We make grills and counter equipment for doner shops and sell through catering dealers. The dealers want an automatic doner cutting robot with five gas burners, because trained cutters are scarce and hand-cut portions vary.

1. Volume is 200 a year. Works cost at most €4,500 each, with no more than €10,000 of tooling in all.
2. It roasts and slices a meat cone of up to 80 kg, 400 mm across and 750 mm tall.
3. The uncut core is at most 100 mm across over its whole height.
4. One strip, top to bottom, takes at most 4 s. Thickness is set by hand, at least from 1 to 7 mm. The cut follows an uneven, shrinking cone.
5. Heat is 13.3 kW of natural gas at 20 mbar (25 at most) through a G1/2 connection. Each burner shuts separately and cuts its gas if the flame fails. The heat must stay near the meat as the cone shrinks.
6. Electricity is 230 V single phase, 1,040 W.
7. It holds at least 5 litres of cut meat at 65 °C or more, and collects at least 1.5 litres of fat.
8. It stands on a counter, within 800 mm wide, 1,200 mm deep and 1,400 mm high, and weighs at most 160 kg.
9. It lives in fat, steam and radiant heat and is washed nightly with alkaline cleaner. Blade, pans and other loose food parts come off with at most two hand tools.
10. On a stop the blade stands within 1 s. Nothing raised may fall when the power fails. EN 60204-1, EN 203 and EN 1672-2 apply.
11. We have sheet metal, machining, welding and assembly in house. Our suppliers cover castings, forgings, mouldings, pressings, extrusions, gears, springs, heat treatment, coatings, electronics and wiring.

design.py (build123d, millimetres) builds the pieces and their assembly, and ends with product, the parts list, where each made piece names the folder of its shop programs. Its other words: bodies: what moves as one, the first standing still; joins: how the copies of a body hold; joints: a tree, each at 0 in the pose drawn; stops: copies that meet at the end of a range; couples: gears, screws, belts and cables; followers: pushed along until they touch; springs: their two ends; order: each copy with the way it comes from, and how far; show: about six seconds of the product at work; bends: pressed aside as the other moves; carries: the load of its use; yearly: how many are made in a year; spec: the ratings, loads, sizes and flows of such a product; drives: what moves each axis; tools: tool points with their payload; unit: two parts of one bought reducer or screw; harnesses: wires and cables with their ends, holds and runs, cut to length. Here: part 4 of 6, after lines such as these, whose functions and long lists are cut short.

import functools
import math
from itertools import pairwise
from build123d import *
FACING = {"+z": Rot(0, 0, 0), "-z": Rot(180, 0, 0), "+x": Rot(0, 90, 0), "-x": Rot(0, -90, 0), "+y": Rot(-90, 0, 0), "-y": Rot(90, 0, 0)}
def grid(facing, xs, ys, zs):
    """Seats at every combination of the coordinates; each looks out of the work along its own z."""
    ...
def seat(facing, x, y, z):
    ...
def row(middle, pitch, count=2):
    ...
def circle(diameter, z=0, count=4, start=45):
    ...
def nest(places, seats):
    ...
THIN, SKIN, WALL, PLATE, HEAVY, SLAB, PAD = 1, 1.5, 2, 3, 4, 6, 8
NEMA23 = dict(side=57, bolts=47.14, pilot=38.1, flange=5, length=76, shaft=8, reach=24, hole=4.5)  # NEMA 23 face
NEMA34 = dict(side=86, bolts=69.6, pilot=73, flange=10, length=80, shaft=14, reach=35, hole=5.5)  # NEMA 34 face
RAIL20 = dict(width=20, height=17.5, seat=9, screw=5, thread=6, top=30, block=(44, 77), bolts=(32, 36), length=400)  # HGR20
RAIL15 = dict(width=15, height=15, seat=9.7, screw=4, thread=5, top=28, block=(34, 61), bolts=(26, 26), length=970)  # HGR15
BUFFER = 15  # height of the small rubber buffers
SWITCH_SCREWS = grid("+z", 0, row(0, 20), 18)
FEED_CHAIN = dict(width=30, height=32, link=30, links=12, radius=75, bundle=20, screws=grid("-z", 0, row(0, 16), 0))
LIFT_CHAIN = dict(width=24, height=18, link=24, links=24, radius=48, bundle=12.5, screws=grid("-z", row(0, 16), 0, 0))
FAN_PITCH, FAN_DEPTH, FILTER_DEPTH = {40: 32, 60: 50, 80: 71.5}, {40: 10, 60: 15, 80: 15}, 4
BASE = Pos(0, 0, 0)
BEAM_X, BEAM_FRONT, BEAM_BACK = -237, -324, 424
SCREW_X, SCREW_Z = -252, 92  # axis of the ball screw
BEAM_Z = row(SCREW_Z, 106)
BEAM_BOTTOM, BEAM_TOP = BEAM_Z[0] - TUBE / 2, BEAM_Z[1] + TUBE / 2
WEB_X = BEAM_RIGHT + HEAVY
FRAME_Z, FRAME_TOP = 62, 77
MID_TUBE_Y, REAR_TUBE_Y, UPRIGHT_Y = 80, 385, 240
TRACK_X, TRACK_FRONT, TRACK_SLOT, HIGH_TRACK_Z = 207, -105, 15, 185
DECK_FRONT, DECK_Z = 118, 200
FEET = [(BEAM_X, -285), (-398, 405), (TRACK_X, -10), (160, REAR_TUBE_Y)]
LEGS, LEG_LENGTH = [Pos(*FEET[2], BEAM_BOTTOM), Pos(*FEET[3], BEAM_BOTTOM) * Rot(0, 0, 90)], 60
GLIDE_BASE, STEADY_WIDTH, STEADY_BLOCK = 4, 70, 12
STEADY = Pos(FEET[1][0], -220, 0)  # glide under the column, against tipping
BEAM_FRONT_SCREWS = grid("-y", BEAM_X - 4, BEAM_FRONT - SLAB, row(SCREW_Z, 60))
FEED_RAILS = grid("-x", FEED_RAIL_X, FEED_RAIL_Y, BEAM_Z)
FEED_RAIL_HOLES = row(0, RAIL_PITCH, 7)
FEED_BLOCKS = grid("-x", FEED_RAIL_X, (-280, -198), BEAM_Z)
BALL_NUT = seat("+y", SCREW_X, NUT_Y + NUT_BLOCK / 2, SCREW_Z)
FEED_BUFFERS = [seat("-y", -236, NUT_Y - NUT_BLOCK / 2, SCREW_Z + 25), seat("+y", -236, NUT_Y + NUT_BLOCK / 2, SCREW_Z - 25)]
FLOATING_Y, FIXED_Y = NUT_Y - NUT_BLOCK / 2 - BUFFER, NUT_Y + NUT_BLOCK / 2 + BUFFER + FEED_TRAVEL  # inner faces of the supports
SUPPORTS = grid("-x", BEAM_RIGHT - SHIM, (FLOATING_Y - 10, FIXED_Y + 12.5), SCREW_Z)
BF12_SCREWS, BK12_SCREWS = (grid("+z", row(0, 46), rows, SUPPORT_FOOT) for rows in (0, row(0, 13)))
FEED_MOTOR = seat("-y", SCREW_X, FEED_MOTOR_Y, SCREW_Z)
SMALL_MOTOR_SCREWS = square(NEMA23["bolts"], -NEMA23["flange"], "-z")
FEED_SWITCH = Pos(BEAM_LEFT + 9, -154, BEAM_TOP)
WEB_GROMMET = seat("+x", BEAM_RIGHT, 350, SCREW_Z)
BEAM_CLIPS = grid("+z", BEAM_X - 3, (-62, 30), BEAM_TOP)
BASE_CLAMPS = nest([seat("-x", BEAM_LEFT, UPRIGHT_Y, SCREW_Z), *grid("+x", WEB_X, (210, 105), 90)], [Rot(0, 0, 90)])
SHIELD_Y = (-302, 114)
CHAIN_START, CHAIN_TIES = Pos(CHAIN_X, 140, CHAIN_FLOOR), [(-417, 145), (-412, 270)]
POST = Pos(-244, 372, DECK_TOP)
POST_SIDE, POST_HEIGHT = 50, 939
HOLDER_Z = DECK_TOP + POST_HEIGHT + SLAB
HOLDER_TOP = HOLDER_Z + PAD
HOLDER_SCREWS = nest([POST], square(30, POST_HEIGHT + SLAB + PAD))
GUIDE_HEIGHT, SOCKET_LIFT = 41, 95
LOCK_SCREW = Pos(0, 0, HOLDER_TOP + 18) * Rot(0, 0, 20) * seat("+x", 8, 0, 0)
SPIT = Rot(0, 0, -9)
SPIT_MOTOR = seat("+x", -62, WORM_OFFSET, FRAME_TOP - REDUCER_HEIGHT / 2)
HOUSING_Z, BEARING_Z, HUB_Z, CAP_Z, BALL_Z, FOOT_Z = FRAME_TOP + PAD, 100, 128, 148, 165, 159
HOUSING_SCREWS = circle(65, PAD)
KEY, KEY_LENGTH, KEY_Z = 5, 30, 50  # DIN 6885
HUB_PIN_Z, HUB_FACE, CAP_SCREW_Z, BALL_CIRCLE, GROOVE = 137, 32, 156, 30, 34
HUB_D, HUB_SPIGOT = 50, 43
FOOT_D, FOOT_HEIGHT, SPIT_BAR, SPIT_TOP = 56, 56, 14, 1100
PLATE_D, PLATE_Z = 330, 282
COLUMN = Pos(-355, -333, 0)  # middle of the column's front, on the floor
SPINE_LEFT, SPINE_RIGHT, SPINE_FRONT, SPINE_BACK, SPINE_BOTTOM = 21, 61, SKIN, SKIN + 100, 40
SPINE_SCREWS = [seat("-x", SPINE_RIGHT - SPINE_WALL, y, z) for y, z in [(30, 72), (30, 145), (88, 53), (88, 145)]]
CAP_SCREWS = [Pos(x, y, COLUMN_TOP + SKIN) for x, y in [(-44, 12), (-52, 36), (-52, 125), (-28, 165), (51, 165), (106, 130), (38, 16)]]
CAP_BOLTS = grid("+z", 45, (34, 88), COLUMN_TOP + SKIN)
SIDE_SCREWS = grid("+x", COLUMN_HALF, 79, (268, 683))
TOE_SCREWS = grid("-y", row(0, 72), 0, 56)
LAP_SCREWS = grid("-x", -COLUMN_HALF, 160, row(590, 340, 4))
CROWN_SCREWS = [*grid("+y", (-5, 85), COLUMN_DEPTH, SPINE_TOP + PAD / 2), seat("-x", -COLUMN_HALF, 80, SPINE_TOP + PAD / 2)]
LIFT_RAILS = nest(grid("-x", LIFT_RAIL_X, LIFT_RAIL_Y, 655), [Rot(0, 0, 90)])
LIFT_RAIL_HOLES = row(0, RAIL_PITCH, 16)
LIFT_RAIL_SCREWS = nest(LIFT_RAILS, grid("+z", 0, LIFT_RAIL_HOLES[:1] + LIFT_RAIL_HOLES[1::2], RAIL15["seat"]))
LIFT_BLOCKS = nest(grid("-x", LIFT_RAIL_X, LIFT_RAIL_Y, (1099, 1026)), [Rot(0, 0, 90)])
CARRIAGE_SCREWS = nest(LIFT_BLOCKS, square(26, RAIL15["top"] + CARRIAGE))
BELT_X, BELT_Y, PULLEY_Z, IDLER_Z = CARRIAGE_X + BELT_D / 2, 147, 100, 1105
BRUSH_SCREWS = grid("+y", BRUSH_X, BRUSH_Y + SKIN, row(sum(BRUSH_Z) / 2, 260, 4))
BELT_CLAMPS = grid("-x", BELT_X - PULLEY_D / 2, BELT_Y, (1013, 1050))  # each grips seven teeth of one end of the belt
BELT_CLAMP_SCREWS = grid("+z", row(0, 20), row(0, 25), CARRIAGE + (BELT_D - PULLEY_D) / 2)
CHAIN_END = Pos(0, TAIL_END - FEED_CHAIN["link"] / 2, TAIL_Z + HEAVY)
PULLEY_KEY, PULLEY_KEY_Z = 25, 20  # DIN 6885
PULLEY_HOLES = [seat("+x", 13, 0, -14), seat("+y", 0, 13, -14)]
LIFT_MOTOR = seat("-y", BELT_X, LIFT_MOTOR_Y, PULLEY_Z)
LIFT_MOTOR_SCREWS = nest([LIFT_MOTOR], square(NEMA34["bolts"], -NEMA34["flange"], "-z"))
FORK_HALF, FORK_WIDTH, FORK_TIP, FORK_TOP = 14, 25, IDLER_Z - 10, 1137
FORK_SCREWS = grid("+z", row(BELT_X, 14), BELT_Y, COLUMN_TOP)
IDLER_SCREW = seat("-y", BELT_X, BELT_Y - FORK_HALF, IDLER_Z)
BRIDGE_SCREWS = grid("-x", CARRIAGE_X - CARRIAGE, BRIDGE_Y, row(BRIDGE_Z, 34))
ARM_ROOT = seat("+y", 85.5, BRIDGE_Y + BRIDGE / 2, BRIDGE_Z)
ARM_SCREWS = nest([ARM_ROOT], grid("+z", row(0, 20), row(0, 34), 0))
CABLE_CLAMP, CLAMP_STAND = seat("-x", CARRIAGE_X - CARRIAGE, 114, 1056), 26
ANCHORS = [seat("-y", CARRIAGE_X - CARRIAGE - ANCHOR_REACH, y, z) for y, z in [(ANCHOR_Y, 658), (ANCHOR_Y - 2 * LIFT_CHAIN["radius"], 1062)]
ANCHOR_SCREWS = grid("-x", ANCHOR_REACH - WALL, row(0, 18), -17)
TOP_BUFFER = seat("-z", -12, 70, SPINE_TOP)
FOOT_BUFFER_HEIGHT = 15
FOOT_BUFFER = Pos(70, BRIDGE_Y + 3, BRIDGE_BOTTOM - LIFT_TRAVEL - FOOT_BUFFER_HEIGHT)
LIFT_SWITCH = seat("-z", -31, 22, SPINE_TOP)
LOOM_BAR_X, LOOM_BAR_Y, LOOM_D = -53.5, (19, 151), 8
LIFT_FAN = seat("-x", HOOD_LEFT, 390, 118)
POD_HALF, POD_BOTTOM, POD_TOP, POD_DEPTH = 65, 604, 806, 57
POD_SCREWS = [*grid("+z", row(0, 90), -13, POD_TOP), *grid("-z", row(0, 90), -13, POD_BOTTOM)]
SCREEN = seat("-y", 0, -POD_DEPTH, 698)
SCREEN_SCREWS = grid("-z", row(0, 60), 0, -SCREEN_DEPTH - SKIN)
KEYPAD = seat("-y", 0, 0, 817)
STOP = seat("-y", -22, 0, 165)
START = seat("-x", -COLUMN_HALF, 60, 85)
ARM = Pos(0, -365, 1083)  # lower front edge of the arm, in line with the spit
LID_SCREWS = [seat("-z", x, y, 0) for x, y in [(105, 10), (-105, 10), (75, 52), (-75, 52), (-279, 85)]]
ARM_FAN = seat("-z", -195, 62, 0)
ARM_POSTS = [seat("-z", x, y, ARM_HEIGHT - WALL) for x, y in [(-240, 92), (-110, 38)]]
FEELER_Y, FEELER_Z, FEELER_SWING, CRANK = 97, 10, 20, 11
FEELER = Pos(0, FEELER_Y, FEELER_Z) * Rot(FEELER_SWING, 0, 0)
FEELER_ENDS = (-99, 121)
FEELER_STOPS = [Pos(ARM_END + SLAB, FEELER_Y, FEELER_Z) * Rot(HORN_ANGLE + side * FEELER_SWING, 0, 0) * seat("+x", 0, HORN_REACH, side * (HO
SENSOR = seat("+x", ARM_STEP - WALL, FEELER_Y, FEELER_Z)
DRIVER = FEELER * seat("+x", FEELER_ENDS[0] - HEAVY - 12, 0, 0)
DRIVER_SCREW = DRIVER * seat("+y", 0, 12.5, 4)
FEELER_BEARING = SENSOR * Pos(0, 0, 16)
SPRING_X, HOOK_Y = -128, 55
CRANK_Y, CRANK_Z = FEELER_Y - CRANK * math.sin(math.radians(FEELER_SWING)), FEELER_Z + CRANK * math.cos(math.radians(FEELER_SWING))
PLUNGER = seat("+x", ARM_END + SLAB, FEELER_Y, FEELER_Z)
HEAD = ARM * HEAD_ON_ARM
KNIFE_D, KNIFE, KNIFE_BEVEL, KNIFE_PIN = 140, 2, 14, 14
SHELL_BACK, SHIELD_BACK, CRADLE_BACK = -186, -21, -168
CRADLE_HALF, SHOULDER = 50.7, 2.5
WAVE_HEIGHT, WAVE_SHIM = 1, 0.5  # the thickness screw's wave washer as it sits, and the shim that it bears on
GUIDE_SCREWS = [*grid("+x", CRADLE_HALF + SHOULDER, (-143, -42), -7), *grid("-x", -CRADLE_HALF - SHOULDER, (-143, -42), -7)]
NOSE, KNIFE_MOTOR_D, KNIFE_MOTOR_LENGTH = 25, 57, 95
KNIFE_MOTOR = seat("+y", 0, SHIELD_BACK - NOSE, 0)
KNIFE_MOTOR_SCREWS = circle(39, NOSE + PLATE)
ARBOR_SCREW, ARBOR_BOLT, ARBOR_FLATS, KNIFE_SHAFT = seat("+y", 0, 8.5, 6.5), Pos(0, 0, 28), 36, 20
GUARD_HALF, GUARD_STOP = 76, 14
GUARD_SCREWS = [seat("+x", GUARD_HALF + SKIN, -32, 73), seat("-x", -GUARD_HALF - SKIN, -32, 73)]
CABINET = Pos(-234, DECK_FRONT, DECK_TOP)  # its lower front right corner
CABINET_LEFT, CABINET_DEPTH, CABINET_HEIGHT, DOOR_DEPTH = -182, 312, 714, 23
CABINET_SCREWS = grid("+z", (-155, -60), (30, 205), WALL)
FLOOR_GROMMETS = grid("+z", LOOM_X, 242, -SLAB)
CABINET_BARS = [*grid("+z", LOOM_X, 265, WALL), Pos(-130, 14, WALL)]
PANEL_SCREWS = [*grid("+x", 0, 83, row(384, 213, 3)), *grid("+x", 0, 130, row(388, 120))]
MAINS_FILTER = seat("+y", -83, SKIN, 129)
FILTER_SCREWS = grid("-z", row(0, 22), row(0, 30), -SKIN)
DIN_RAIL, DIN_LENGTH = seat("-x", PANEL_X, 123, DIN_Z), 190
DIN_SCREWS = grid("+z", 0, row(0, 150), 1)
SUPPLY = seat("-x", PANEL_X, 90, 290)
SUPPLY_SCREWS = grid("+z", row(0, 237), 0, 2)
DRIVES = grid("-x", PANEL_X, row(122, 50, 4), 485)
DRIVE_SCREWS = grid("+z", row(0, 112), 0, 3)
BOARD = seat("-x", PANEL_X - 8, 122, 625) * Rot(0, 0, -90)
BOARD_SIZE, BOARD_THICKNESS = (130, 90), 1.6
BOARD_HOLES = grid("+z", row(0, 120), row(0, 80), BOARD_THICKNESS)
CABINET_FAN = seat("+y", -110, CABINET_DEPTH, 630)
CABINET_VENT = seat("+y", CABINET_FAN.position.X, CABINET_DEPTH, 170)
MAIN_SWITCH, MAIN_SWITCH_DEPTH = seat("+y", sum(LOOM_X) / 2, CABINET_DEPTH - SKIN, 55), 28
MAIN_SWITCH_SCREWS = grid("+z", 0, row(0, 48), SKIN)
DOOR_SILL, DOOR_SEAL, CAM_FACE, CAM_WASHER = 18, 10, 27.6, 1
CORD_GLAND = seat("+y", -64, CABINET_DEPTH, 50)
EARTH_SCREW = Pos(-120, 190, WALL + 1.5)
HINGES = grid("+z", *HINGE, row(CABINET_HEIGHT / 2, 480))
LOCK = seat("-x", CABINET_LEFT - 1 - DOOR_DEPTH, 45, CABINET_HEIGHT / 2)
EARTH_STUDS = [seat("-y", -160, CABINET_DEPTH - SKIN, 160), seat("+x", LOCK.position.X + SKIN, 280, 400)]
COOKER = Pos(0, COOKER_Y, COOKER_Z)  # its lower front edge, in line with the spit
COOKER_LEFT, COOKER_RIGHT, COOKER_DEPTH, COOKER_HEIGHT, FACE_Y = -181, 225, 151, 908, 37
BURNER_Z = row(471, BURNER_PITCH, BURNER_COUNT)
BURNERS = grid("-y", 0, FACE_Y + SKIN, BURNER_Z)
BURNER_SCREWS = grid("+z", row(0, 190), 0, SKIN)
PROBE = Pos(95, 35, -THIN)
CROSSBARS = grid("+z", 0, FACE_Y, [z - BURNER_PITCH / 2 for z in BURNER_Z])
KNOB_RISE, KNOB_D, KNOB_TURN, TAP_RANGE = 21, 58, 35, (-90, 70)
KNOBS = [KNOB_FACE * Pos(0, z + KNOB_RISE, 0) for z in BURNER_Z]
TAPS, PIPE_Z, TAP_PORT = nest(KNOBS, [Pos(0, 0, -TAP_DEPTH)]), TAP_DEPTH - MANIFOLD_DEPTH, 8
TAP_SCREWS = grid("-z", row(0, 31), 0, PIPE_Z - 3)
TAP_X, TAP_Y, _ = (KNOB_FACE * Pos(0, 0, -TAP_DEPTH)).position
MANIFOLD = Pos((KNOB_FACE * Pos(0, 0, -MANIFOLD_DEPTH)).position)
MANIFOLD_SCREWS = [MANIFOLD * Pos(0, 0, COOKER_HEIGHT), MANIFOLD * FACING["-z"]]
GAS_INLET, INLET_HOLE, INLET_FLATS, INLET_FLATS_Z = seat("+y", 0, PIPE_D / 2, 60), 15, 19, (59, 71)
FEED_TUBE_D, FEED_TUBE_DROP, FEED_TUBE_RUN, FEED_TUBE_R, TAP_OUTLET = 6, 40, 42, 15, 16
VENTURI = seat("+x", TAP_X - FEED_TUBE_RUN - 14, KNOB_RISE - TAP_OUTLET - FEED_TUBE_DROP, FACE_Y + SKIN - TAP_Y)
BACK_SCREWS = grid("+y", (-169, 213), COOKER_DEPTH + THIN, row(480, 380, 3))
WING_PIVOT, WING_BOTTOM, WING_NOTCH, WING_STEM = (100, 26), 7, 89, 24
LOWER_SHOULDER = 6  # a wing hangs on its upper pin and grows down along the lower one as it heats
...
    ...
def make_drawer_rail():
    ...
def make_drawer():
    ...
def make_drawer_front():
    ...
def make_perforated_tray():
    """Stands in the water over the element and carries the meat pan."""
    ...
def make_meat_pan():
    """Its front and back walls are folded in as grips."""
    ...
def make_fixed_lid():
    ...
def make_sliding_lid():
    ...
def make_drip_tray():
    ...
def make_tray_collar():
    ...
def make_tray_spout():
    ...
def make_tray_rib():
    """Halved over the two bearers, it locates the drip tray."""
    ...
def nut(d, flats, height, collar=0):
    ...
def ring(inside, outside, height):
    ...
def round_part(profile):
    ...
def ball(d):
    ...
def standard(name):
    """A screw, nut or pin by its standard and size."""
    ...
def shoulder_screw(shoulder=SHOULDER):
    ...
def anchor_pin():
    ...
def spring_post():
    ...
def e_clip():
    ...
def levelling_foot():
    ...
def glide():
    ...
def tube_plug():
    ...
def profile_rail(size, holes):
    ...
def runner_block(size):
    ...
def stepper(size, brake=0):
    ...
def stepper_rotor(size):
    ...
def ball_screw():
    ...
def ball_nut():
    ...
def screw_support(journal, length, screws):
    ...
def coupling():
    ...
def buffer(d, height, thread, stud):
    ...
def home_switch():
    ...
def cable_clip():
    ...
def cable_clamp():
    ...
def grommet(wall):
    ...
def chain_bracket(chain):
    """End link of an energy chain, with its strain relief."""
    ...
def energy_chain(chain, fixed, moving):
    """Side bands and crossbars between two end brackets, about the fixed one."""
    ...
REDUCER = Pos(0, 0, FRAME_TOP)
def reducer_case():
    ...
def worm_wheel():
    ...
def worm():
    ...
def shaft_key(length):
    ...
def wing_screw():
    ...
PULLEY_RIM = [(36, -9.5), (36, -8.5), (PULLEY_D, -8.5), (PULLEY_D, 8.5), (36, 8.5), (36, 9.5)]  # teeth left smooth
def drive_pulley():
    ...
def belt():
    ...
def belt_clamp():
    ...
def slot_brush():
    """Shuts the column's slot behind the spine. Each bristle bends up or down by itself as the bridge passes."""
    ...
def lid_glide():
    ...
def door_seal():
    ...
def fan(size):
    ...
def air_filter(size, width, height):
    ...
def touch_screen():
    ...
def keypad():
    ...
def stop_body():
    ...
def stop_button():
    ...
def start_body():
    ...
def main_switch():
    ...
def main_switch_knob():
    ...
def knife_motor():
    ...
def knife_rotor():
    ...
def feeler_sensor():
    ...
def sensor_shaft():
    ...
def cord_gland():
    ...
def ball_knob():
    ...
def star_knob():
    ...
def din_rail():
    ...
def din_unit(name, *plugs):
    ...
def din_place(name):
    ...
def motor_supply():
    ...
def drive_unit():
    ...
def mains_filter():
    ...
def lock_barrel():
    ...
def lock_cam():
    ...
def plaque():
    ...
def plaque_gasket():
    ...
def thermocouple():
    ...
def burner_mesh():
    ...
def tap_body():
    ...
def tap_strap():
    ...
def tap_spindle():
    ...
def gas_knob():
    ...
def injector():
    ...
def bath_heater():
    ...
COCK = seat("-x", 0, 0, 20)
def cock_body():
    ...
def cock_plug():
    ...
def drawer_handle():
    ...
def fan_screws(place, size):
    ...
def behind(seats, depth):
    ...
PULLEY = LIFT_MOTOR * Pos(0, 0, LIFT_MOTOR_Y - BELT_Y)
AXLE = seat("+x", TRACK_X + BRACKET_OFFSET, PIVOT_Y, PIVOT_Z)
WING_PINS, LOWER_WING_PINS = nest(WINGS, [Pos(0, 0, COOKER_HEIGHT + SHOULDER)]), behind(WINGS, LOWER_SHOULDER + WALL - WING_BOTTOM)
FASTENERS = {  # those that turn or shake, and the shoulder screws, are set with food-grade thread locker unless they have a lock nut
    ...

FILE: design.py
    "Housing screw": ("ISO4762 M6x25", Pos(0, 0, HOUSING_Z), HOUSING_SCREWS),
    "Spit motor screw": ("ISO4762 M4x12", SPIT_MOTOR, SMALL_MOTOR_SCREWS),
    "Hub pin": ("ISO8740 5x40", SPIT, [seat("+x", -20, 0, HUB_PIN_Z)]),
    "Hub set screw": ("ISO4026 M5x6", SPIT, nest(circle(HUB_D, CAP_SCREW_Z, 2, 0), [FACING["+x"]])),
    "Holder screw": ("ISO4017 M6x16", BASE, HOLDER_SCREWS),
    "Track stop": ("ISO4762 M5x12", BASE, TRACK_STOPS),
    "Spine screw": ("ISO4762 M8x16", COLUMN, SPINE_SCREWS),
    "Lift rail screw": ("ISO4762 M4x16", COLUMN, LIFT_RAIL_SCREWS),
    "Carriage screw": ("ISO4762 M4x14", COLUMN, CARRIAGE_SCREWS),
    "Belt clamp screw": ("ISO4762 M4x20", COLUMN, nest(BELT_CLAMPS, BELT_CLAMP_SCREWS)),
    "Brush screw": ("ISO7380 M4x6", COLUMN, BRUSH_SCREWS),
    "Tray chain screw": ("ISO7380 M4x6", CHAIN_START, nest(FEED_CHAIN["screws"], [Pos(0, 0, WALL)])),
    "Tail chain screw": ("ISO7380 M4x8", COLUMN * CHAIN_END, nest(FEED_CHAIN["screws"], [Pos(0, 0, HEAVY)])),

    "Bar chain screw": ("ISO7380 M4x6", COLUMN * ANCHORS[0], nest(LIFT_CHAIN["screws"], [Pos(0, 0, WALL)])),
    "Carriage chain screw": ("ISO7380 M4x6", COLUMN * ANCHORS[1], nest(LIFT_CHAIN["screws"], [Pos(0, 0, WALL)])),
    "Anchor screw": ("ISO7380 M4x10", COLUMN * ANCHORS[1], ANCHOR_SCREWS),
    "Lift motor screw": ("ISO4762 M5x22", COLUMN, LIFT_MOTOR_SCREWS),
    "Lift motor nut": ("ISO7040 M5", COLUMN, behind(LIFT_MOTOR_SCREWS, NEMA34["flange"] + HEAVY)),
    "Pulley set screw": ("ISO4026 M5x6", COLUMN * PULLEY, [PULLEY_HOLES[0] * Pos(0, 0, 2), PULLEY_HOLES[1]]),
    "Fork screw": ("ISO10642 M4x20", COLUMN, FORK_SCREWS),
    "Idler screw": ("ISO7380 M5x35", COLUMN, [IDLER_SCREW]),
    "Idler nut": ("ISO7040 M5", COLUMN, behind([IDLER_SCREW], 2 * FORK_HALF)),
    "Bridge screw": ("ISO4762 M8x25", COLUMN, BRIDGE_SCREWS),
    "Arm screw": ("ISO4762 M6x30", COLUMN, ARM_SCREWS),
    "Lift switch screw": ("ISO4762 M3x25", COLUMN * LIFT_SWITCH, SWITCH_SCREWS),
    "Shell screw": ("ISO7380 M4x8", COLUMN, SIDE_SCREWS + TOE_SCREWS + LAP_SCREWS + CROWN_SCREWS),
    "Lap nut": ("CLINCH M4", COLUMN, behind(LAP_SCREWS, 2 * SKIN)),
    "Cap screw": ("ISO7380 M4x8", COLUMN, CAP_SCREWS),
    "Cap bolt": ("ISO4017 M6x10", COLUMN, CAP_BOLTS),
    "Lift fan screw": ("ISO7380 M3x12", COLUMN, fan_screws(LIFT_FAN, 60)),
    "Pod screw": ("ISO7380 M4x8", COLUMN, POD_SCREWS),
    "Pod nut": ("CLINCH M4", COLUMN, behind(POD_SCREWS, SKIN + WALL)),
    "Screen screw": ("ISO7380 M4x8", COLUMN * SCREEN, SCREEN_SCREWS),
    "Lid screw": ("ISO7380 M4x6", ARM, LID_SCREWS),
    "Arm fan screw": ("ISO7380 M3x12", ARM, fan_screws(ARM_FAN, 40)),
    "Knife motor screw": ("ISO7380 M4x35", HEAD * KNIFE_MOTOR, KNIFE_MOTOR_SCREWS),
    "Arbor set screw": ("ISO4026 M4x5", HEAD * KNIFE_MOTOR, [ARBOR_SCREW]),
    "Arbor bolt": ("ISO4762 M3x14", HEAD * KNIFE_MOTOR, [ARBOR_BOLT]),
    "Knife pin": ("ISO8740 3x8", HEAD, [seat("+y", KNIFE_PIN, -8.2, 0)]),
    "Driver set screw": ("ISO4026 M4x10", ARM, [DRIVER_SCREW]),
    "Cabinet screw": ("ISO4762 M6x8", CABINET, CABINET_SCREWS),
    "Earth screw": ("ISO4762 M4x10", CABINET, [EARTH_SCREW]),
    "Earth nut": ("ISO10511 M4", CABINET, nest(EARTH_STUDS, [Pos(0, 0, 2)])),
    "Panel screw": ("ISO7380 M4x12", CABINET, PANEL_SCREWS),
    "Filter screw": ("ISO7380 M4x8", CABINET * MAINS_FILTER, FILTER_SCREWS),
    "DIN rail screw": ("ISO7380 M4x6", CABINET * DIN_RAIL, DIN_SCREWS),
    "Unit screw": ("ISO7380 M4x8", CABINET, nest([SUPPLY], SUPPLY_SCREWS) + nest(DRIVES, DRIVE_SCREWS)),
    "Board screw": ("ISO4762 M3x16", CABINET * BOARD, BOARD_HOLES),
    "Cabinet fan screw": ("ISO7380 M3x12", CABINET, fan_screws(CABINET_FAN, 80)),
    "Vent screw": ("ISO7380 M3x12", CABINET, fan_screws(CABINET_VENT, 80)),
    "Vent nut": ("ISO10511 M3", CABINET, behind(fan_screws(CABINET_VENT, 80), FILTER_DEPTH + SKIN)),
    "Main switch screw": ("ISO7380 M4x8", CABINET * MAIN_SWITCH, MAIN_SWITCH_SCREWS),
    "Cam screw": ("ISO7380 M4x8", CABINET, behind([LOCK], CAM_FACE + CAM_WASHER)),
    "Burner screw": ("ISO7380 M4x8", COOKER, nest(BURNERS, BURNER_SCREWS)),
    "Burner nut": ("CLINCH M4", COOKER, behind(nest(BURNERS, BURNER_SCREWS), SKIN + THIN)),
    "Probe nut": ("ISO4035 M6", COOKER, nest(BURNERS, [PROBE * FACING["-z"]])),
    "Tap screw": ("ISO4762 M4x10", COOKER, nest(TAPS, TAP_SCREWS)),
    "Pivot nut": ("ISO4035 M4", COOKER, behind(WING_PINS, SHOULDER + WALL) + behind(LOWER_WING_PINS, LOWER_SHOULDER + WALL)),
    "Manifold screw": ("ISO7380 M5x8", COOKER, MANIFOLD_SCREWS),
    "Back screw": ("ISO7380 M4x8", COOKER, BACK_SCREWS),
    "Back nut": ("CLINCH M4", COOKER, behind(BACK_SCREWS, THIN + SKIN)),
    "Tilt plate screw": ("ISO7380 M4x6", COOKER * TILT_PLATE, TILT_PLATE_SCREWS),
    "Stilt screw": ("ISO4762 M8x65", BASE, nest(STILTS, [Pos(0, 0, STILT + HEAVY + STILT_WASHER)])),
    "Right axle screw": ("ISO7380 M8x20", COOKER, [AXLE * Pos(0, 0, 2 * HEAVY)]),
    "Left axle screw": ("ISO4762 M8x12", COOKER, behind([AXLE], 2 * TRACK_X)),
    "Bath screw": ("ISO4762 M5x14", BATH, grid("+z", WEB_X + 15, HANGER_Y, HANGER_Z + PLATE)),
    "Bath nut": ("ISO7040 M5", BATH, grid("-z", WEB_X + 15, HANGER_Y, HANGER_Z - PLATE)),
    "Ledge screw": ("ISO7380 M4x6", BATH, LEDGE_SCREWS),
    "Handle screw": ("ISO7380 M5x10", BATH * DRAWER * HANDLE, HANDLE_SCREWS),
}


def each(module, seats, piece):
    return [module * s * piece for s in seats]


def fitted(name):
    size, module, seats = FASTENERS[name]
    return each(module, seats, standard(size))


if __name__ == "__main__":
    assembly = Compound(children=[
        *each(BASE, grid("+z", BEAM_X, 0, BEAM_Z), make_beam_tube()),  # Beam tube
        *each(BASE, grid("+z", BEAM_X, 0, BEAM_Z), make_rail_strip()),  # Rail strip
        Pos(BEAM_X, UPRIGHT_Y, SCREW_Z) * make_beam_upright(),  # Beam upright-1
        BASE * make_beam_web(),  # Beam web-1
        Pos(BEAM_X, BEAM_BACK, SCREW_Z) * make_beam_end(),  # Beam end-1
        Pos(BEAM_X, BEAM_FRONT - SLAB, SCREW_Z) * make_beam_front(),  # Beam front-1
        *each(BASE, nest(BEAM_FRONT_SCREWS, [Pos(0, 0, -SLAB)]), make_beam_lug()),  # Beam lug
        Pos(BEAM_X, STEADY.position.Y, BEAM_BOTTOM - STEADY_BLOCK / 2) * make_steady_block(),  # Steady block-1
        STEADY * Pos(0, 0, GLIDE_BASE) * make_steady_bar(),  # Steady bar-1
        *each(BASE, [STEADY, *nest([BATH], BATH_GLIDES)], glide()),  # Glide
        *each(BASE, LEGS, make_foot_leg()),  # Foot leg
        Pos(BEAM_X, DECK_FRONT, (BEAM_TOP + DECK_Z) / 2) * make_sill(),  # Sill-1
        CABINET * make_deck(),  # Deck-1
        Pos(*FEET[1], 0) * make_deck_leg(),  # Deck leg-1
        Pos(0, MID_TUBE_Y, FRAME_Z) * make_middle_tube(),  # Middle tube-1
        Pos(0, REAR_TUBE_Y, FRAME_Z) * make_rear_tube(),  # Rear tube-1
        Pos(TRACK_X, 0, FRAME_Z) * make_right_track(),  # Right track-1
        Pos(-TRACK_X, DECK_FRONT, HIGH_TRACK_Z) * make_left_track(),  # Left track-1
        *each(BASE, [seat("-y", TRACK_X, TRACK_FRONT, FRAME_Z), seat("+y", -TRACK_X, BEAM_BACK, HIGH_TRACK_Z)], tube_plug()),  # Track plug
        *each(BASE, [Pos(x, y, BEAM_BOTTOM) for x, y in FEET], make_foot_plate()),  # Foot plate
        *each(BASE, [Pos(x, y, 0) for x, y in FEET], levelling_foot()),  # Levelling foot
        Pos(0, 0, HOUSING_Z) * make_drive_plate(),  # Drive plate-1
        *each(BASE, grid("+z", BEARER_X, 0, 0), make_tray_bearer()),  # Tray bearer
        *each(BASE, grid("+z", BEAM_X, (SHIELD_Y[0] + 1, SHIELD_Y[1] - 30), BEAM_TOP), make_shield_stay()),  # Shield stay
        BASE * make_oil_shield(),  # Oil shield-1
        BASE * make_chain_tray(),  # Chain tray-1
        *each(BASE, [CHAIN_START, COLUMN * CHAIN_END], chain_bracket(FEED_CHAIN)),  # Feed chain end
        CHAIN_START * energy_chain(FEED_CHAIN, CHAIN_START, COLUMN * CHAIN_END),  # Feed energy chain-1
        WEB_GROMMET * grommet(HEAVY),  # Web grommet-1
        *each(BASE, BEAM_CLIPS, cable_clip()),  # Cable clip
        POST * make_post(),  # Post-1
        POST * Pos(0, 0, POST_HEIGHT) * make_post_cap(),  # Post cap-1
        Pos(0, 0, HOLDER_Z) * make_top_holder(),  # Top holder-1
        Pos(0, 0, HOLDER_TOP) * make_socket_guide(),  # Socket guide-1
        Pos(0, 0, HOLDER_TOP + GUIDE_HEIGHT) * make_spit_socket(),  # Spit socket-1
        Pos(0, 0, HOLDER_TOP + GUIDE_HEIGHT - 94) * ring(10.1, 12.05, 20),  # Socket bush-1
        LOCK_SCREW * Rot(0, 0, 50) * wing_screw(),  # Socket wing screw-1
        *each(BASE, FEED_RAILS, profile_rail(RAIL20, FEED_RAIL_HOLES)),  # Feed rail
        *each(BASE, FEED_BLOCKS, runner_block(RAIL20)),  # Feed block
        *each(BASE, SUPPORTS, make_support_shim()),  # Support shim
        SUPPORTS[0] * screw_support(10, 20, BF12_SCREWS),  # Floating support-1
        SUPPORTS[1] * screw_support(12, 25, BK12_SCREWS),  # Fixed support-1
        seat("+y", SCREW_X, 0, SCREW_Z) * ball_screw(),  # Ball screw-1
        seat("+y", SCREW_X, FIXED_Y + 25.05, SCREW_Z) * nut(12, 19, 8),  # Bearing nut-1
        BALL_NUT * ball_nut(),  # Ball nut-1
        BALL_NUT * make_nut_block(),  # Nut block-1
        *each(BASE, FEED_BUFFERS + [COLUMN * TOP_BUFFER], buffer(10, BUFFER, 4, 7)),  # Buffer
        FEED_MOTOR * make_motor_mount(),  # Motor mount-1
        FEED_MOTOR * stepper(NEMA23),  # Feed motor-1
        FEED_MOTOR * stepper_rotor(NEMA23),  # Feed rotor-1
        FEED_MOTOR * coupling(),  # Coupling-1
        *each(BASE, [FEED_SWITCH, COLUMN * LIFT_SWITCH], home_switch()),  # Home switch
        COLUMN * make_saddle(),  # Saddle-1
        COLUMN * make_feed_flag(),  # Feed flag-1
        REDUCER * reducer_case(),  # Reducer case-1
        SPIT * REDUCER * worm_wheel(),  # Worm wheel-1
        SPIT_MOTOR * worm(),  # Worm-1
        SPIT_MOTOR * stepper(NEMA23),  # Spit motor-1
        SPIT_MOTOR * stepper_rotor(NEMA23),  # Spit rotor-1
        Pos(0, 0, HOUSING_Z) * make_bearing_housing(),  # Bearing housing-1
        Pos(0, 0, BEARING_Z) * round_part([(32.1, 0), (42, 0), (42, 15), (38.1, 15)]),  # Spit bearing cup-1
        Pos(0, 0, BEARING_Z) * round_part([(20, 0), (32, 0), (38, 15), (20, 15)]),  # Spit bearing cone-1
        Pos(0, 0, BEARING_Z + 17) * ring(25.04, 42, 7),  # Spit seal-1
        SPIT * make_spit_shaft(),  # Spit shaft-1
        SPIT * Pos(0, 0, KEY_Z) * shaft_key(KEY_LENGTH),  # Shaft key-1
        SPIT * Pos(0, 0, HUB_Z) * make_spit_hub(),  # Spit hub-1
        SPIT * Pos(0, 0, CAP_Z) * make_hub_cap(),  # Hub cap-1
        *each(SPIT, circle(BALL_CIRCLE, BALL_Z, 2, 0), ball(10)),  # Drive ball
        Pos(0, 0, BALL_Z + 1) * ball(8),  # Centre ball-1
        SPIT * Pos(0, 0, FOOT_Z) * make_spit_foot(),  # Spit foot-1
        SPIT * Pos(0, 0, FOOT_Z + FOOT_HEIGHT) * make_spit_bar(),  # Spit bar-1
        Pos(0, 0, SPIT_TOP) * make_spit_tip(),  # Spit tip-1
        SPIT * Pos(0, 0, PLATE_Z) * make_plate_collar(),  # Plate collar-1
        SPIT * Pos(0, 0, PLATE_Z) * make_meat_plate(),  # Meat plate-1
        COLUMN * make_spine(),  # Spine-1
        COLUMN * make_column_foot(),  # Column foot-1
        COLUMN * Pos(52, SPINE_BACK, PULLEY_Z) * make_motor_stay(),  # Motor stay-1
        COLUMN * make_crown_plate(),  # Crown plate-1
        COLUMN * FOOT_BUFFER * make_buffer_shelf(),  # Buffer shelf-1
        COLUMN * FOOT_BUFFER * buffer(20, FOOT_BUFFER_HEIGHT, 6, SLAB),  # Foot buffer-1
        *each(COLUMN, grid("+z", LOOM_BAR_X, LOOM_BAR_Y, SPINE_BOTTOM), make_column_loom_bar()),  # Column loom bar
        *each(COLUMN, LIFT_RAILS, profile_rail(RAIL15, LIFT_RAIL_HOLES)),  # Lift rail
        *each(COLUMN, LIFT_BLOCKS, runner_block(RAIL15)),  # Lift block
        COLUMN * make_carriage(),  # Carriage-1
        COLUMN * make_lift_flag(),  # Lift flag-1
        COLUMN * make_belt_guard(),  # Belt guard-1
        *each(BASE, [*BASE_CLAMPS, COLUMN * CABLE_CLAMP], cable_clamp()),  # Cable clamp
        COLUMN * ANCHORS[0] * make_chain_tab(),  # Chain tab-1
        COLUMN * ANCHORS[1] * make_chain_anchor(),  # Chain anchor-1
        *each(COLUMN, ANCHORS, chain_bracket(LIFT_CHAIN)),  # Lift chain end
        COLUMN * ANCHORS[0] * energy_chain(LIFT_CHAIN, *ANCHORS),  # Lift energy chain-1
        COLUMN * make_bridge(),  # Bridge-1
        COLUMN * LIFT_MOTOR * stepper(NEMA34, brake=44),  # Lift motor-1
        COLUMN * LIFT_MOTOR * stepper_rotor(NEMA34),  # Lift rotor-1
        COLUMN * LIFT_MOTOR * Pos(0, 0, PULLEY_KEY_Z) * shaft_key(PULLEY_KEY),  # Pulley key-1
        COLUMN * PULLEY * drive_pulley(),  # Drive pulley-1
        COLUMN * make_idler_fork(),  # Idler fork-1
        COLUMN * seat("+y", BELT_X, BELT_Y, IDLER_Z) * round_part([(12.06, -9.5), *PULLEY_RIM, (12.06, 9.5)]),  # Idler pulley-1
        COLUMN * seat("+y", BELT_X, BELT_Y - 10, IDLER_Z) * ring(5.1, 12, 20),  # Idler hub-1
        COLUMN * Pos(BELT_X, BELT_Y, PULLEY_Z) * belt(),  # Lift belt-1
        *each(COLUMN, BELT_CLAMPS, belt_clamp()),  # Belt clamp
        COLUMN * slot_brush(),  # Slot brush-1
        COLUMN * make_column_shell(),  # Column shell-1
        COLUMN * make_column_back(),  # Column back-1
        COLUMN * make_motor_hood(),  # Motor hood-1
        COLUMN * LIFT_FAN * Pos(0, 0, -SKIN) * fan(60),  # Lift fan-1
        COLUMN * LIFT_FAN * air_filter(60, 93, 110),  # Lift filter-1
        COLUMN * make_column_cap(),  # Column cap-1
        COLUMN * make_pod_bracket(),  # Pod bracket-1
        COLUMN * make_pod(),  # Pod-1
        *each(COLUMN, grid("+z", row(0, 2 * POD_HALF - SKIN), 0, 0), make_pod_cheek()),  # Pod cheek
        COLUMN * SCREEN * touch_screen(),  # Touch screen-1
        COLUMN * SCREEN * make_screen_clamp(),  # Screen clamp-1
        COLUMN * KEYPAD * keypad(),  # Keypad-1
        COLUMN * STOP * stop_body(),  # Stop switch-1
        COLUMN * STOP * stop_button(),  # Stop button-1
        COLUMN * START * start_body(),  # Start switch-1
        COLUMN * START * round_part([(0, -6), (16, -6), (16, 3, 1), (0, 3)]),  # Start button-1
        *each(COLUMN, nest([STOP, START], [Pos(0, 0, -SKIN - 6)]), nut(22, 27, 6)),  # Stop nut
        ARM * make_arm_top(),  # Arm top-1
        ARM * make_arm_front(),  # Arm front-1
        ARM * make_arm_back(),  # Arm back-1
        COLUMN * ARM_ROOT * make_arm_root(),  # Arm root-1
        ARM * make_arm_end(),  # Arm end-1
        *each(ARM, FEELER_STOPS, make_feeler_stop()),  # Feeler stop
        *each(ARM, LID_SCREWS, make_lid_lug()),  # Lid lug
        ARM * Pos(SPRING_X, HOOK_Y, CRANK_Z) * make_spring_hook(),  # Spring hook-1
        *each(ARM, ARM_POSTS, make_loom_post()),  # Loom post
        ARM * make_arm_lid(),  # Arm lid-1
        ARM * ARM_FAN * Pos(0, 0, -WALL) * fan(40),  # Arm fan-1
        ARM * ARM_FAN * air_filter(40, 44, 44),  # Arm filter-1
        *each(HEAD, grid("+z", row(0, 2 * CRADLE_HALF - HEAVY), 0, 0), make_cradle_cheek()),  # Cradle cheek
        HEAD * Pos(0, CRADLE_BACK, 0) * make_cradle_back(),  # Cradle back-1
        HEAD * make_motor_shell(),  # Motor shell-1
        HEAD * Pos(0, SHELL_BACK, 0) * make_shell_end(),  # Shell end-1
        HEAD * make_splash_shield(),  # Splash shield-1
        HEAD * make_slice_deflector(),  # Slice deflector-1
        HEAD * seat("+y", 0, SHELL_BACK, 0) * make_thickness_nut(),  # Thickness nut-1
        *each(HEAD, nest(GUARD_SCREWS, [Pos(0, 0, -SKIN - PLATE)]), make_ear_pad()),  # Ear pad
        *each(HEAD, GUIDE_SCREWS, shoulder_screw()),  # Guide screw
        HEAD * seat("-y", 0, CRADLE_BACK - WAVE_HEIGHT - WAVE_SHIM, 0) * make_thickness_screw(),  # Thickness screw-1
        HEAD * seat("-y", 0, CRADLE_BACK - WAVE_HEIGHT, 0) * ring(6.05, 12, WAVE_SHIM),  # Thickness shim-1
        HEAD * seat("-y", 0, CRADLE_BACK, 0) * ring(6.4, 12, WAVE_HEIGHT),  # Thickness washer-1
        HEAD * seat("+y", 0, CRADLE_BACK + PLATE + 0.05, 0) * Rot(0, 0, -90) * e_clip(),  # Thickness clip-1
        HEAD * KNIFE_MOTOR * knife_motor(),  # Knife motor-1
        HEAD * KNIFE_MOTOR * knife_rotor(),  # Knife rotor-1
        HEAD * KNIFE_MOTOR * make_seal_housing(),  # Seal housing-1
        HEAD * KNIFE_MOTOR * Pos(0, 0, NOSE - 7) * ring(16.04, 28, 7),  # Knife seal-1
        HEAD * KNIFE_MOTOR * make_knife_arbor(),  # Knife arbor-1
        HEAD * FACING["-y"] * make_knife(),  # Knife-1
        HEAD * FACING["+y"] * make_knife_screw(),  # Knife screw-1
        HEAD * make_knife_guard(),  # Knife guard-1
        *each(HEAD, grid("+z", row(0, 2 * GUARD_HALF + SKIN), 0, 0), make_guard_cheek()),  # Guard cheek
        *each(HEAD, grid("+z", row(0, 2 * GUARD_HALF - GUARD_STOP), SHIELD_BACK + PLATE + 0.3, -14), make_guard_stop()),  # Guard stop
        *each(HEAD, GUARD_SCREWS, make_guard_screw()),  # Guard screw
        ARM * SENSOR * feeler_sensor(),  # Feeler sensor-1
        ARM * SENSOR * sensor_shaft(),  # Sensor shaft-1
        ARM * SENSOR * Pos(0, 0, WALL) * nut(10, 13, 3),  # Sensor nut-1
        ARM * FEELER_BEARING * make_feeler_boss(),  # Feeler boss-1
        ARM * FEELER_BEARING * ring(33.56, 37, 4),  # Feeler bearing outer-1
        ARM * FEELER_BEARING * ring(30, 33.5, 4),  # Feeler bearing inner-1
        ARM * DRIVER * make_feeler_driver(),  # Feeler driver-1
        ARM * DRIVER * Pos(-CRANK, 0, -16.5) * anchor_pin(),  # Crank pin-1
        ARM * FEELER * make_feeler_bar(),  # Feeler bar-1
        ARM * FEELER * Pos(FEELER_ENDS[0] - HEAVY / 2, 0, 0) * make_feeler_lug(),  # Feeler lug-1
        ARM * FEELER * Pos(FEELER_ENDS[1] + HEAVY / 2, 0, 0) * make_feeler_horn(),  # Feeler horn-1
        ARM * seat("+y", SPRING_X, HOOK_Y, CRANK_Z) * make_feeler_spring(),  # Feeler spring-1
        ARM * PLUNGER * make_plunger_body(),  # Plunger body-1
        ARM * PLUNGER * make_plunger_pin(),  # Plunger pin-1
        ARM * PLUNGER * Pos(0, 0, -2) * make_plunger_spring(),  # Plunger spring-1
        ARM * PLUNGER * Pos(0, 0, 25) * ball_knob(),  # Plunger knob-1
        CABINET * make_cabinet_floor(),  # Cabinet floor-1
        CABINET * make_cabinet_front(),  # Cabinet front-1
        CABINET * make_cabinet_back(),  # Cabinet back-1
        CABINET * Pos(0, 0, CABINET_HEIGHT) * make_cabinet_roof(),  # Cabinet roof-1

        *each(CABINET, CABINET_BARS, make_cabinet_loom_bar()),  # Cabinet loom bar
        *each(CABINET, FLOOR_GROMMETS, grommet(SLAB + WALL)),  # Floor grommet
        *each(CABINET, HINGES, make_hinge_pin()),  # Hinge pin
        *each(CABINET, HINGES, make_hinge_socket()),  # Hinge socket
        *each(CABINET, grid("+z", 0, 0, (WALL, CABINET_HEIGHT - SKIN - DOOR_SILL)), make_door_sill()),  # Door sill
        CABINET * seat("+x", LOCK.position.X, CABINET_DEPTH / 2, CABINET_HEIGHT / 2) * make_door(),  # Door-1
        CABINET * Pos(CABINET_LEFT, CABINET_DEPTH / 2, CABINET_HEIGHT / 2) * door_seal(),  # Door seal-1
        CABINET * LOCK * round_part([(12.06, -16), (19, -16), (19, 0), (23, 0), (21, 3), (16.2, 3), (16.2, 1), (12.06, 1)]),  # Lock body-1
        CABINET * LOCK * lock_barrel(),  # Lock barrel-1
        CABINET * LOCK * Pos(0, 0, -SKIN - 4) * nut(19, 22, 4),  # Lock nut-1
        CABINET * LOCK * Pos(0, 0, -25.6) * Rot(0, 0, -90) * lock_cam(),  # Lock cam-1
        CABINET * LOCK * Pos(0, 0, -CAM_FACE - CAM_WASHER) * ring(4.3, 12, CAM_WASHER),  # Cam washer-1
        CABINET * EARTH_SCREW * Pos(0, 0, -1.5) * ring(4.3, 8, 0.5),  # Earth lock washer-1
        *each(CABINET, EARTH_STUDS, round_part([(0, 0), (8, 0), (8, 1), (4, 1), (4, 10), (0, 10)])),  # Earth stud
        CABINET * make_mounting_panel(),  # Mounting panel-1
        *each(CABINET, behind(PANEL_SCREWS, SKIN), ring(4.3, 10, 7)),  # Panel spacer
        CABINET * DIN_RAIL * din_rail(),  # DIN rail-1
        din_place("Control supply") * din_unit("Control supply"),  # Control supply-1
        din_place("Contactor") * din_unit("Contactor"),  # Contactor-1
        din_place("Bath relay") * din_unit("Bath relay"),  # Bath relay-1
        din_place("Breaker") * din_unit("Breaker"),  # Breaker-1
        din_place("Terminal block") * din_unit("Terminal block"),  # Terminal block-1
        din_place("Heater block") * din_unit("Heater block"),  # Heater block-1
        din_place("Safety relay") * din_unit("Safety relay", "safety inputs"),  # Safety relay-1
        CABINET * MAIN_SWITCH * main_switch(),  # Main switch-1
        CABINET * MAIN_SWITCH * main_switch_knob(),  # Main switch knob-1
        CABINET * MAINS_FILTER * mains_filter(),  # Mains filter-1
        CABINET * SUPPLY * motor_supply(),  # Motor supply-1
        *each(CABINET, DRIVES[1:], drive_unit()),  # Stepper driver
        CABINET * DRIVES[0] * drive_unit(),  # Knife driver-1
        CABINET * BOARD * make_main_board(),  # Main board-1
        *each(CABINET * BOARD, behind(BOARD_HOLES, BOARD_THICKNESS), ring(3.2, 6, 8)),  # Board spacer
        CABINET * CABINET_FAN * Pos(0, 0, -SKIN) * fan(80),  # Cabinet fan-1
        *each(CABINET, [CABINET_FAN, CABINET_VENT], air_filter(80, 115, 120)),  # Cabinet filter
        CABINET * CORD_GLAND * cord_gland(),  # Cord gland-1
        CABINET * CORD_GLAND * Pos(0, 0, -SKIN - 5) * nut(16, 20, 5),  # Gland nut-1
        COOKER * make_cooker_right(),  # Cooker right-1
        COOKER * make_cooker_left(),  # Cooker left-1
        COOKER * Pos(0, 0, COOKER_HEIGHT) * make_cooker_top(),  # Cooker top-1
        COOKER * make_cooker_floor(),  # Cooker floor-1
        COOKER * make_cooker_back(),  # Cooker back-1
        *each(COOKER, CROSSBARS, make_crossbar()),  # Crossbar
        *each(COOKER, grid("+z", 0, FACE_Y, (14, COOKER_HEIGHT - 20)), make_face_strip()),  # Face strip
        *each(COOKER, [Pos(-29, FACE_Y - 7, WALL), Pos(29, FACE_Y - 7 - PLATE, WALL) * Rot(0, 0, 180)], make_shield_lug()),  # Shield lug
        *each(COOKER, BURNERS, make_burner_box()),  # Burner box
        *each(COOKER, BURNERS, make_burner_baffle()),  # Burner baffle
        *each(COOKER, nest(BURNERS, [VENTURI]), make_venturi()),  # Venturi
        *each(COOKER, nest(BURNERS, [VENTURI]), injector()),  # Injector
        *each(COOKER, BURNERS, plaque()),  # Radiant plaque
        *each(COOKER, BURNERS, plaque_gasket()),  # Plaque gasket
        *each(COOKER, BURNERS, burner_mesh()),  # Burner mesh
        *each(COOKER, nest(BURNERS, [PROBE]), thermocouple()),  # Thermocouple
        COOKER * MANIFOLD * make_manifold(),  # Manifold-1
        *each(COOKER, nest(MANIFOLD_SCREWS, [Pos(0, 0, -WALL)]), make_manifold_plug()),  # Manifold plug
        COOKER * MANIFOLD * GAS_INLET * make_gas_inlet(),  # Gas inlet-1
        *each(COOKER, TAPS, tap_body()),  # Gas tap
        *each(COOKER, TAPS, tap_spindle()),  # Tap spindle
        *each(COOKER, TAPS, tap_strap()),  # Tap strap
        *each(COOKER, KNOBS, gas_knob()),  # Gas knob
        *each(COOKER, grid("+z", TAP_X, TAP_Y, [z + KNOB_RISE - TAP_OUTLET for z in BURNER_Z]), make_feed_tube()),  # Feed tube
        COOKER * WINGS[0] * make_left_wing(),  # Left wing-1
        COOKER * WINGS[1] * make_right_wing(),  # Right wing-1
        *each(COOKER * Pos(0, 0, COOKER_HEIGHT + WALL / 2), [WINGS[0] * Rot(0, 180, 0), WINGS[1]], make_wing_sector()),  # Wing sector
        *each(COOKER * Pos(0, 0, WING_BOTTOM - WALL / 2), [WINGS[0] * Rot(0, 180, 0), WINGS[1]], make_wing_foot()),  # Wing foot
        *each(COOKER, WING_PINS, shoulder_screw()),  # Wing pin
        *each(COOKER, LOWER_WING_PINS, shoulder_screw(LOWER_SHOULDER)),  # Lower wing pin
        *each(COOKER * Pos(0, 0, COOKER_HEIGHT + WALL), WINGS, ring(5.3, 10, 0.5)),  # Wing washer
        COOKER * TILT_PLATE * make_tilt_plate(),  # Tilt plate-1
        COOKER * seat("+y", TILT_X, TILT_FLANGE_Y, TILT_Z) * make_tilt_pad(),  # Tilt pad-1
        COOKER * seat("+y", TILT_SPRING_X, TILT_FLANGE_Y + HEAVY, TILT_SPRING_Z) * make_tilt_spring(),  # Tilt spring-1
        COOKER * TILT_POST * spring_post(),  # Spring post-1
        COOKER * seat("-y", TILT_X, TILT_PAD_Y, TILT_Z) * star_knob(),  # Tilt knob-1
        COOKER * seat("+y", TILT_X, TILT_PAD_Y + TILT_KEEPER, TILT_Z) * shoulder_screw(TILT_KEEPER),  # Tilt keeper-1
        COOKER * seat("+x", TRACK_X + BRACKET_OFFSET + HEAVY + SHOULDER, *TILT_PIN) * shoulder_screw(),  # Tilt pin-1
        STILTS[0] * Pos(0, 0, STILT) * make_right_bracket(),  # Right bracket-1
        STILTS[1] * Pos(0, 0, STILT) * make_left_bracket(),  # Left bracket-1
        STILTS[0] * make_slider(),  # Slider-1
        STILTS[1] * Rot(0, 0, 180) * make_short_slider(),  # Short slider-1
        *each(Pos(0, 0, STILT + HEAVY), STILTS, ring(8.4, 16, STILT_WASHER)),  # Stilt washer
        *each(BASE, STILTS, make_stilt()),  # Stilt
        COOKER * AXLE * make_cooker_axle(),  # Cooker axle-1
        COOKER * AXLE * Pos(0, 0, HEAVY) * make_pivot_bush(),  # Pivot bush-1
        BATH * make_bath(),  # Bath-1
        BATH * Pos(0, 0, BATH_HEIGHT) * make_bath_rim(),  # Bath rim-1
        BATH * HEATER * make_bath_socket(),  # Bath socket-1
        BATH * DRAIN * make_drain_elbow(),  # Drain elbow-1
        *each(BATH, nest([HEATER, DRAIN], [Pos(0, 0, SOCKET_LENGTH - SEAL_SQUEEZE / 2)]), ring(16.2, 22, BATH_SEAL)),  # Bath seal
        BATH * LID_LEDGE * make_lid_ledge(),  # Lid ledge-1
        BATH * LID_LEDGE * lid_glide(),  # Lid glide-1
        BATH * CHUTE * make_fat_chute(),  # Fat chute-1
        *each(BATH * Pos(0, 0, GLIDE_TAB_Z), BATH_GLIDES, make_glide_tab()),  # Glide tab
        *each(BATH, BATH_ANGLES, make_bath_angle()),  # Bath angle
        BATH * HEATER * FITTING * bath_heater(),  # Bath heater-1
        BATH * DRAIN * FITTING * cock_body(),  # Drain cock-1
        BATH * DRAIN * FITTING * COCK * cock_plug(),  # Cock plug-1
        *each(BATH, DRAWER_RAILS, make_drawer_rail()),  # Drawer rail
        BATH * DRAWER * make_drawer(),  # Drawer-1
        BATH * DRAWER * make_drawer_front(),  # Drawer front-1
        BATH * DRAWER * HANDLE * drawer_handle(),  # Drawer handle-1
        BATH * make_perforated_tray(),  # Perforated tray-1
        BATH * MEAT_PAN * make_meat_pan(),  # Meat pan-1
        BATH * Pos(0, 0, TRIVET_HEIGHT + PAN_SIZE[2]) * make_fixed_lid(),  # Fixed lid-1
        BATH * Pos(0, 0, LID_Z) * make_sliding_lid(),  # Sliding lid-1
        DRIP * make_drip_tray(),  # Drip tray-1
        DRIP * Pos(0, -DRIP_FRONT, THIN) * make_tray_collar(),  # Tray collar-1
        DRIP * SPOUT * make_tray_spout(),  # Tray spout-1
        DRIP * Pos(0, RIB_Y, 0) * make_tray_rib(),  # Tray rib-1
        *fitted("Foot nut"),  # Foot nut
        *fitted("Glide nut"),  # Glide nut
        *fitted("Feed rail screw"),  # Feed rail screw
        *fitted("Support screw"),  # Support screw
        *fitted("Support nut"),  # Support nut
        *fitted("Mount screw"),  # Mount screw
        *fitted("Feed motor screw"),  # Feed motor screw
        *fitted("Feed switch screw"),  # Feed switch screw
        *fitted("Ball nut screw"),  # Ball nut screw
        *fitted("Saddle screw"),  # Saddle screw
        *fitted("Feed flag screw"),  # Feed flag screw
        *fitted("Lift flag screw"),  # Lift flag screw
        *fitted("Belt guard screw"),  # Belt guard screw
        *fitted("Nut block screw"),  # Nut block screw
        *fitted("Housing screw"),  # Housing screw
        *fitted("Spit motor screw"),  # Spit motor screw
        *fitted("Hub pin"),  # Hub pin
        *fitted("Hub set screw"),  # Hub set screw
        *fitted("Holder screw"),  # Holder screw
        *fitted("Track stop"),  # Track stop
        *fitted("Spine screw"),  # Spine screw
        *fitted("Lift rail screw"),  # Lift rail screw
        *fitted("Carriage screw"),  # Carriage screw
        *fitted("Belt clamp screw"),  # Belt clamp screw
        *fitted("Lift motor screw"),  # Lift motor screw
        *fitted("Lift motor nut"),  # Lift motor nut
        *fitted("Pulley set screw"),  # Pulley set screw
        *fitted("Fork screw"),  # Fork screw
        *fitted("Idler screw"),  # Idler screw
        *fitted("Idler nut"),  # Idler nut
        *fitted("Bridge screw"),  # Bridge screw
        *fitted("Arm screw"),  # Arm screw
        *fitted("Lift switch screw"),  # Lift switch screw
        *fitted("Shell screw"),  # Shell screw
        *fitted("Lap nut"),  # Lap nut
        *fitted("Cap screw"),  # Cap screw
        *fitted("Cap bolt"),  # Cap bolt
        *fitted("Lift fan screw"),  # Lift fan screw
        *fitted("Pod screw"),  # Pod screw
        *fitted("Pod nut"),  # Pod nut
        *fitted("Screen screw"),  # Screen screw
        *fitted("Lid screw"),  # Lid screw
        *fitted("Arm fan screw"),  # Arm fan screw
        *fitted("Knife motor screw"),  # Knife motor screw
        *fitted("Arbor set screw"),  # Arbor set screw
        *fitted("Knife pin"),  # Knife pin
        *fitted("Driver set screw"),  # Driver set screw
        *fitted("Cabinet screw"),  # Cabinet screw
        *fitted("Earth screw"),  # Earth screw
        *fitted("Earth nut"),  # Earth nut
        *fitted("Panel screw"),  # Panel screw
        *fitted("Filter screw"),  # Filter screw
        *fitted("DIN rail screw"),  # DIN rail screw
        *fitted("Unit screw"),  # Unit screw
        *fitted("Board screw"),  # Board screw
        *fitted("Cabinet fan screw"),  # Cabinet fan screw
        *fitted("Cam screw"),  # Cam screw
        *fitted("Burner screw"),  # Burner screw
        *fitted("Burner nut"),  # Burner nut
        *fitted("Probe nut"),  # Probe nut
        *fitted("Tap screw"),  # Tap screw
        *fitted("Pivot nut"),  # Pivot nut
        *fitted("Manifold screw"),  # Manifold screw
        *fitted("Back screw"),  # Back screw
        *fitted("Back nut"),  # Back nut
        *fitted("Tilt plate screw"),  # Tilt plate screw
        *fitted("Stilt screw"),  # Stilt screw
        *fitted("Right axle screw"),  # Right axle screw
        *fitted("Left axle screw"),  # Left axle screw
        *fitted("Bath screw"),  # Bath screw
        *fitted("Bath nut"),  # Bath nut
        *fitted("Handle screw"),  # Handle screw
        *fitted("Ledge screw"),  # Ledge screw
        *fitted("Beam front screw"),  # Beam front screw
        *fitted("Brush screw"),  # Brush screw
        *fitted("Tray chain screw"),  # Tray chain screw
        *fitted("Tail chain screw"),  # Tail chain screw
        *fitted("Bar chain screw"),  # Bar chain screw
        *fitted("Carriage chain screw"),  # Carriage chain screw
        *fitted("Anchor screw"),  # Anchor screw
        *fitted("Arbor bolt"),  # Arbor bolt
        *fitted("Vent screw"),  # Vent screw
        *fitted("Vent nut"),  # Vent nut
        *fitted("Main switch screw"),  # Main switch screw
    ])


# ================================================================ parts list
STAINLESS, ALUMINIUM, BRASS = "stainless steel 304", "aluminium 6061-T6", "brass C360"
MADE = {
    STAINLESS: """Beam tube, Rail strip, Beam upright, Beam web, Beam end, Sill, Deck, Deck leg, Middle tube, Rear tube, Right track, Left track, Foot plate, Drive plate, Tray bearer,
        Shield stay, Oil shield, Chain tray, Post, Post cap, Top holder, Socket guide, Spit socket, Bearing housing, Spit shaft, Spit hub, Hub cap, Spit foot,
        Spit bar, Spit tip, Plate collar, Meat plate, Spine, Column foot, Motor stay, Crown plate, Buffer shelf, Column loom bar, Idler fork, Belt guard, Column shell, Column back,
        Motor hood, Column cap, Pod bracket, Pod, Pod cheek, Screen clamp, Arm top, Arm front, Arm back, Arm root, Arm end, Lid lug, Loom post, Spring hook, Arm lid,
        Cradle cheek, Cradle back, Motor shell, Shell end, Splash shield, Thickness nut, Ear pad, Thickness screw, Knife arbor, Knife screw, Knife guard, Guard cheek, Guard stop, Guard screw,
        Feeler driver, Feeler bar, Feeler lug, Feeler stop, Feeler spring, Plunger body, Plunger pin, Plunger spring,
        Cabinet floor, Cabinet front, Cabinet back, Cabinet roof, Cabinet loom bar, Hinge pin, Hinge socket, Door,
        Cooker right, Cooker left, Cooker top, Cooker floor, Cooker back, Crossbar, Face strip, Shield lug, Burner box, Burner baffle, Venturi, Manifold, Manifold plug,
        Gas inlet, Left wing, Right wing, Wing sector, Wing foot, Tilt plate, Tilt pad, Tilt spring, Right bracket, Left bracket, Stilt, Cooker axle, Pivot bush, Bath, Bath rim, Bath socket,
        Lid ledge, Bath angle, Drawer rail, Drawer, Drawer front, Perforated tray, Meat pan, Fixed lid, Sliding lid, Drip tray, Tray collar, Tray spout, Tray rib, Fat chute,
        Glide tab, Beam front, Beam lug, Steady bar, Steady block, Foot leg, Chain anchor, Chain tab, Slice deflector, Feeler horn, Feeler boss, Door sill, Drain elbow, Bridge""",
    ALUMINIUM: "Support shim, Nut block, Motor mount, Saddle, Carriage, Seal housing",
    BRASS: "Slider, Short slider", "copper": "Feed tube", "stainless steel 420": "Knife", "galvanised steel DX51D": "Mounting panel, Feed flag, Lift flag", "FR4": "Main board",
}
FINISHES = {ALUMINIUM: "aluminium", BRASS: "brass", "copper": "copper", "galvanised steel DX51D": "zinc steel", "FR4": "green plastic"}
SEVERAL = {
    2: """Beam tube, Rail strip, Beam lug, Track plug, Tray bearer, Shield stay, Cable clip, Loom post, Floor grommet, Feed rail, Support shim, Home switch, Drive ball, Lift rail,
        Pod cheek, Cradle cheek, Guard cheek, Wing pin, Lower wing pin,
        Guard screw, Hinge pin, Hinge socket, Face strip, Shield lug, Manifold plug, Wing sector, Wing foot, Wing washer, Stilt, Stilt washer, Drawer rail,
        Ear pad, Guard stop, Feeler stop, Bath seal, Earth stud, Foot leg, Feed chain end, Lift chain end, Column loom bar, Belt clamp, Stop nut, Door sill, Cabinet filter, Glide tab""",
    3: "Buffer, Cabinet loom bar, Stepper driver, Glide",
    4: "Cable clamp, Foot plate, Levelling foot, Feed block, Lift block, Guide screw, Board spacer",
    5: """Lid lug, Panel spacer, Bath angle, Crossbar, Burner box, Burner baffle, Venturi, Injector, Radiant plaque, Burner mesh, Thermocouple, Gas tap, Tap spindle,
        Plaque gasket, Tap strap, Gas knob, Feed tube""",
}
PITCH = {3: 0.5, 4: 0.7, 5: 0.8, 6: 1, 8: 1.25, 12: 1.75}
BLACK, STEEL, SHINY, GREY = "black plastic", "steel", "stainless steel", "light grey plastic"


def listed(text):
    return [name.strip() for name in text.split(",")]


COUNTS = {name: count for count, text in SEVERAL.items() for name in listed(text)} | {name: len(entry[2]) for name, entry in FASTENERS.items()}


def copies(text):
    """All copies of the pieces named; a name with its number stands for that copy alone."""
    return [copy for name in listed(text) for copy in ([name] if name[-1].isdigit() or name[0] == "@" else [f"{name}-{k + 1}" for k in range(COUNTS.get(name, 1))])]


def point(place, x=0, y=0, z=0):
    return [round(v, 3) for v in (place * Pos(x, y, z)).position]


def way(place, x=0, y=0, z=1):
    return [round(v, 6) for v in (place * Pos(x, y, z)).position - place.position]


def tapped(seats, d, depth, pitch=None, start=0, male=False):
    return [{"male": male, "d": d, "pitch": pitch or PITCH[d], "from": point(s, z=-start), "to": point(s, z=-start - depth)} for s in seats]


def stud(d, length, pitch=None, start=0):
    return tapped([BASE], d, length, pitch, start, male=True)


def bought(name, finish, grams=None, threads=None, **more):
    return {"bought": name, "finish": finish, **({"grams": grams} if grams else {}), **({"threads": threads} if threads else {}), **more}
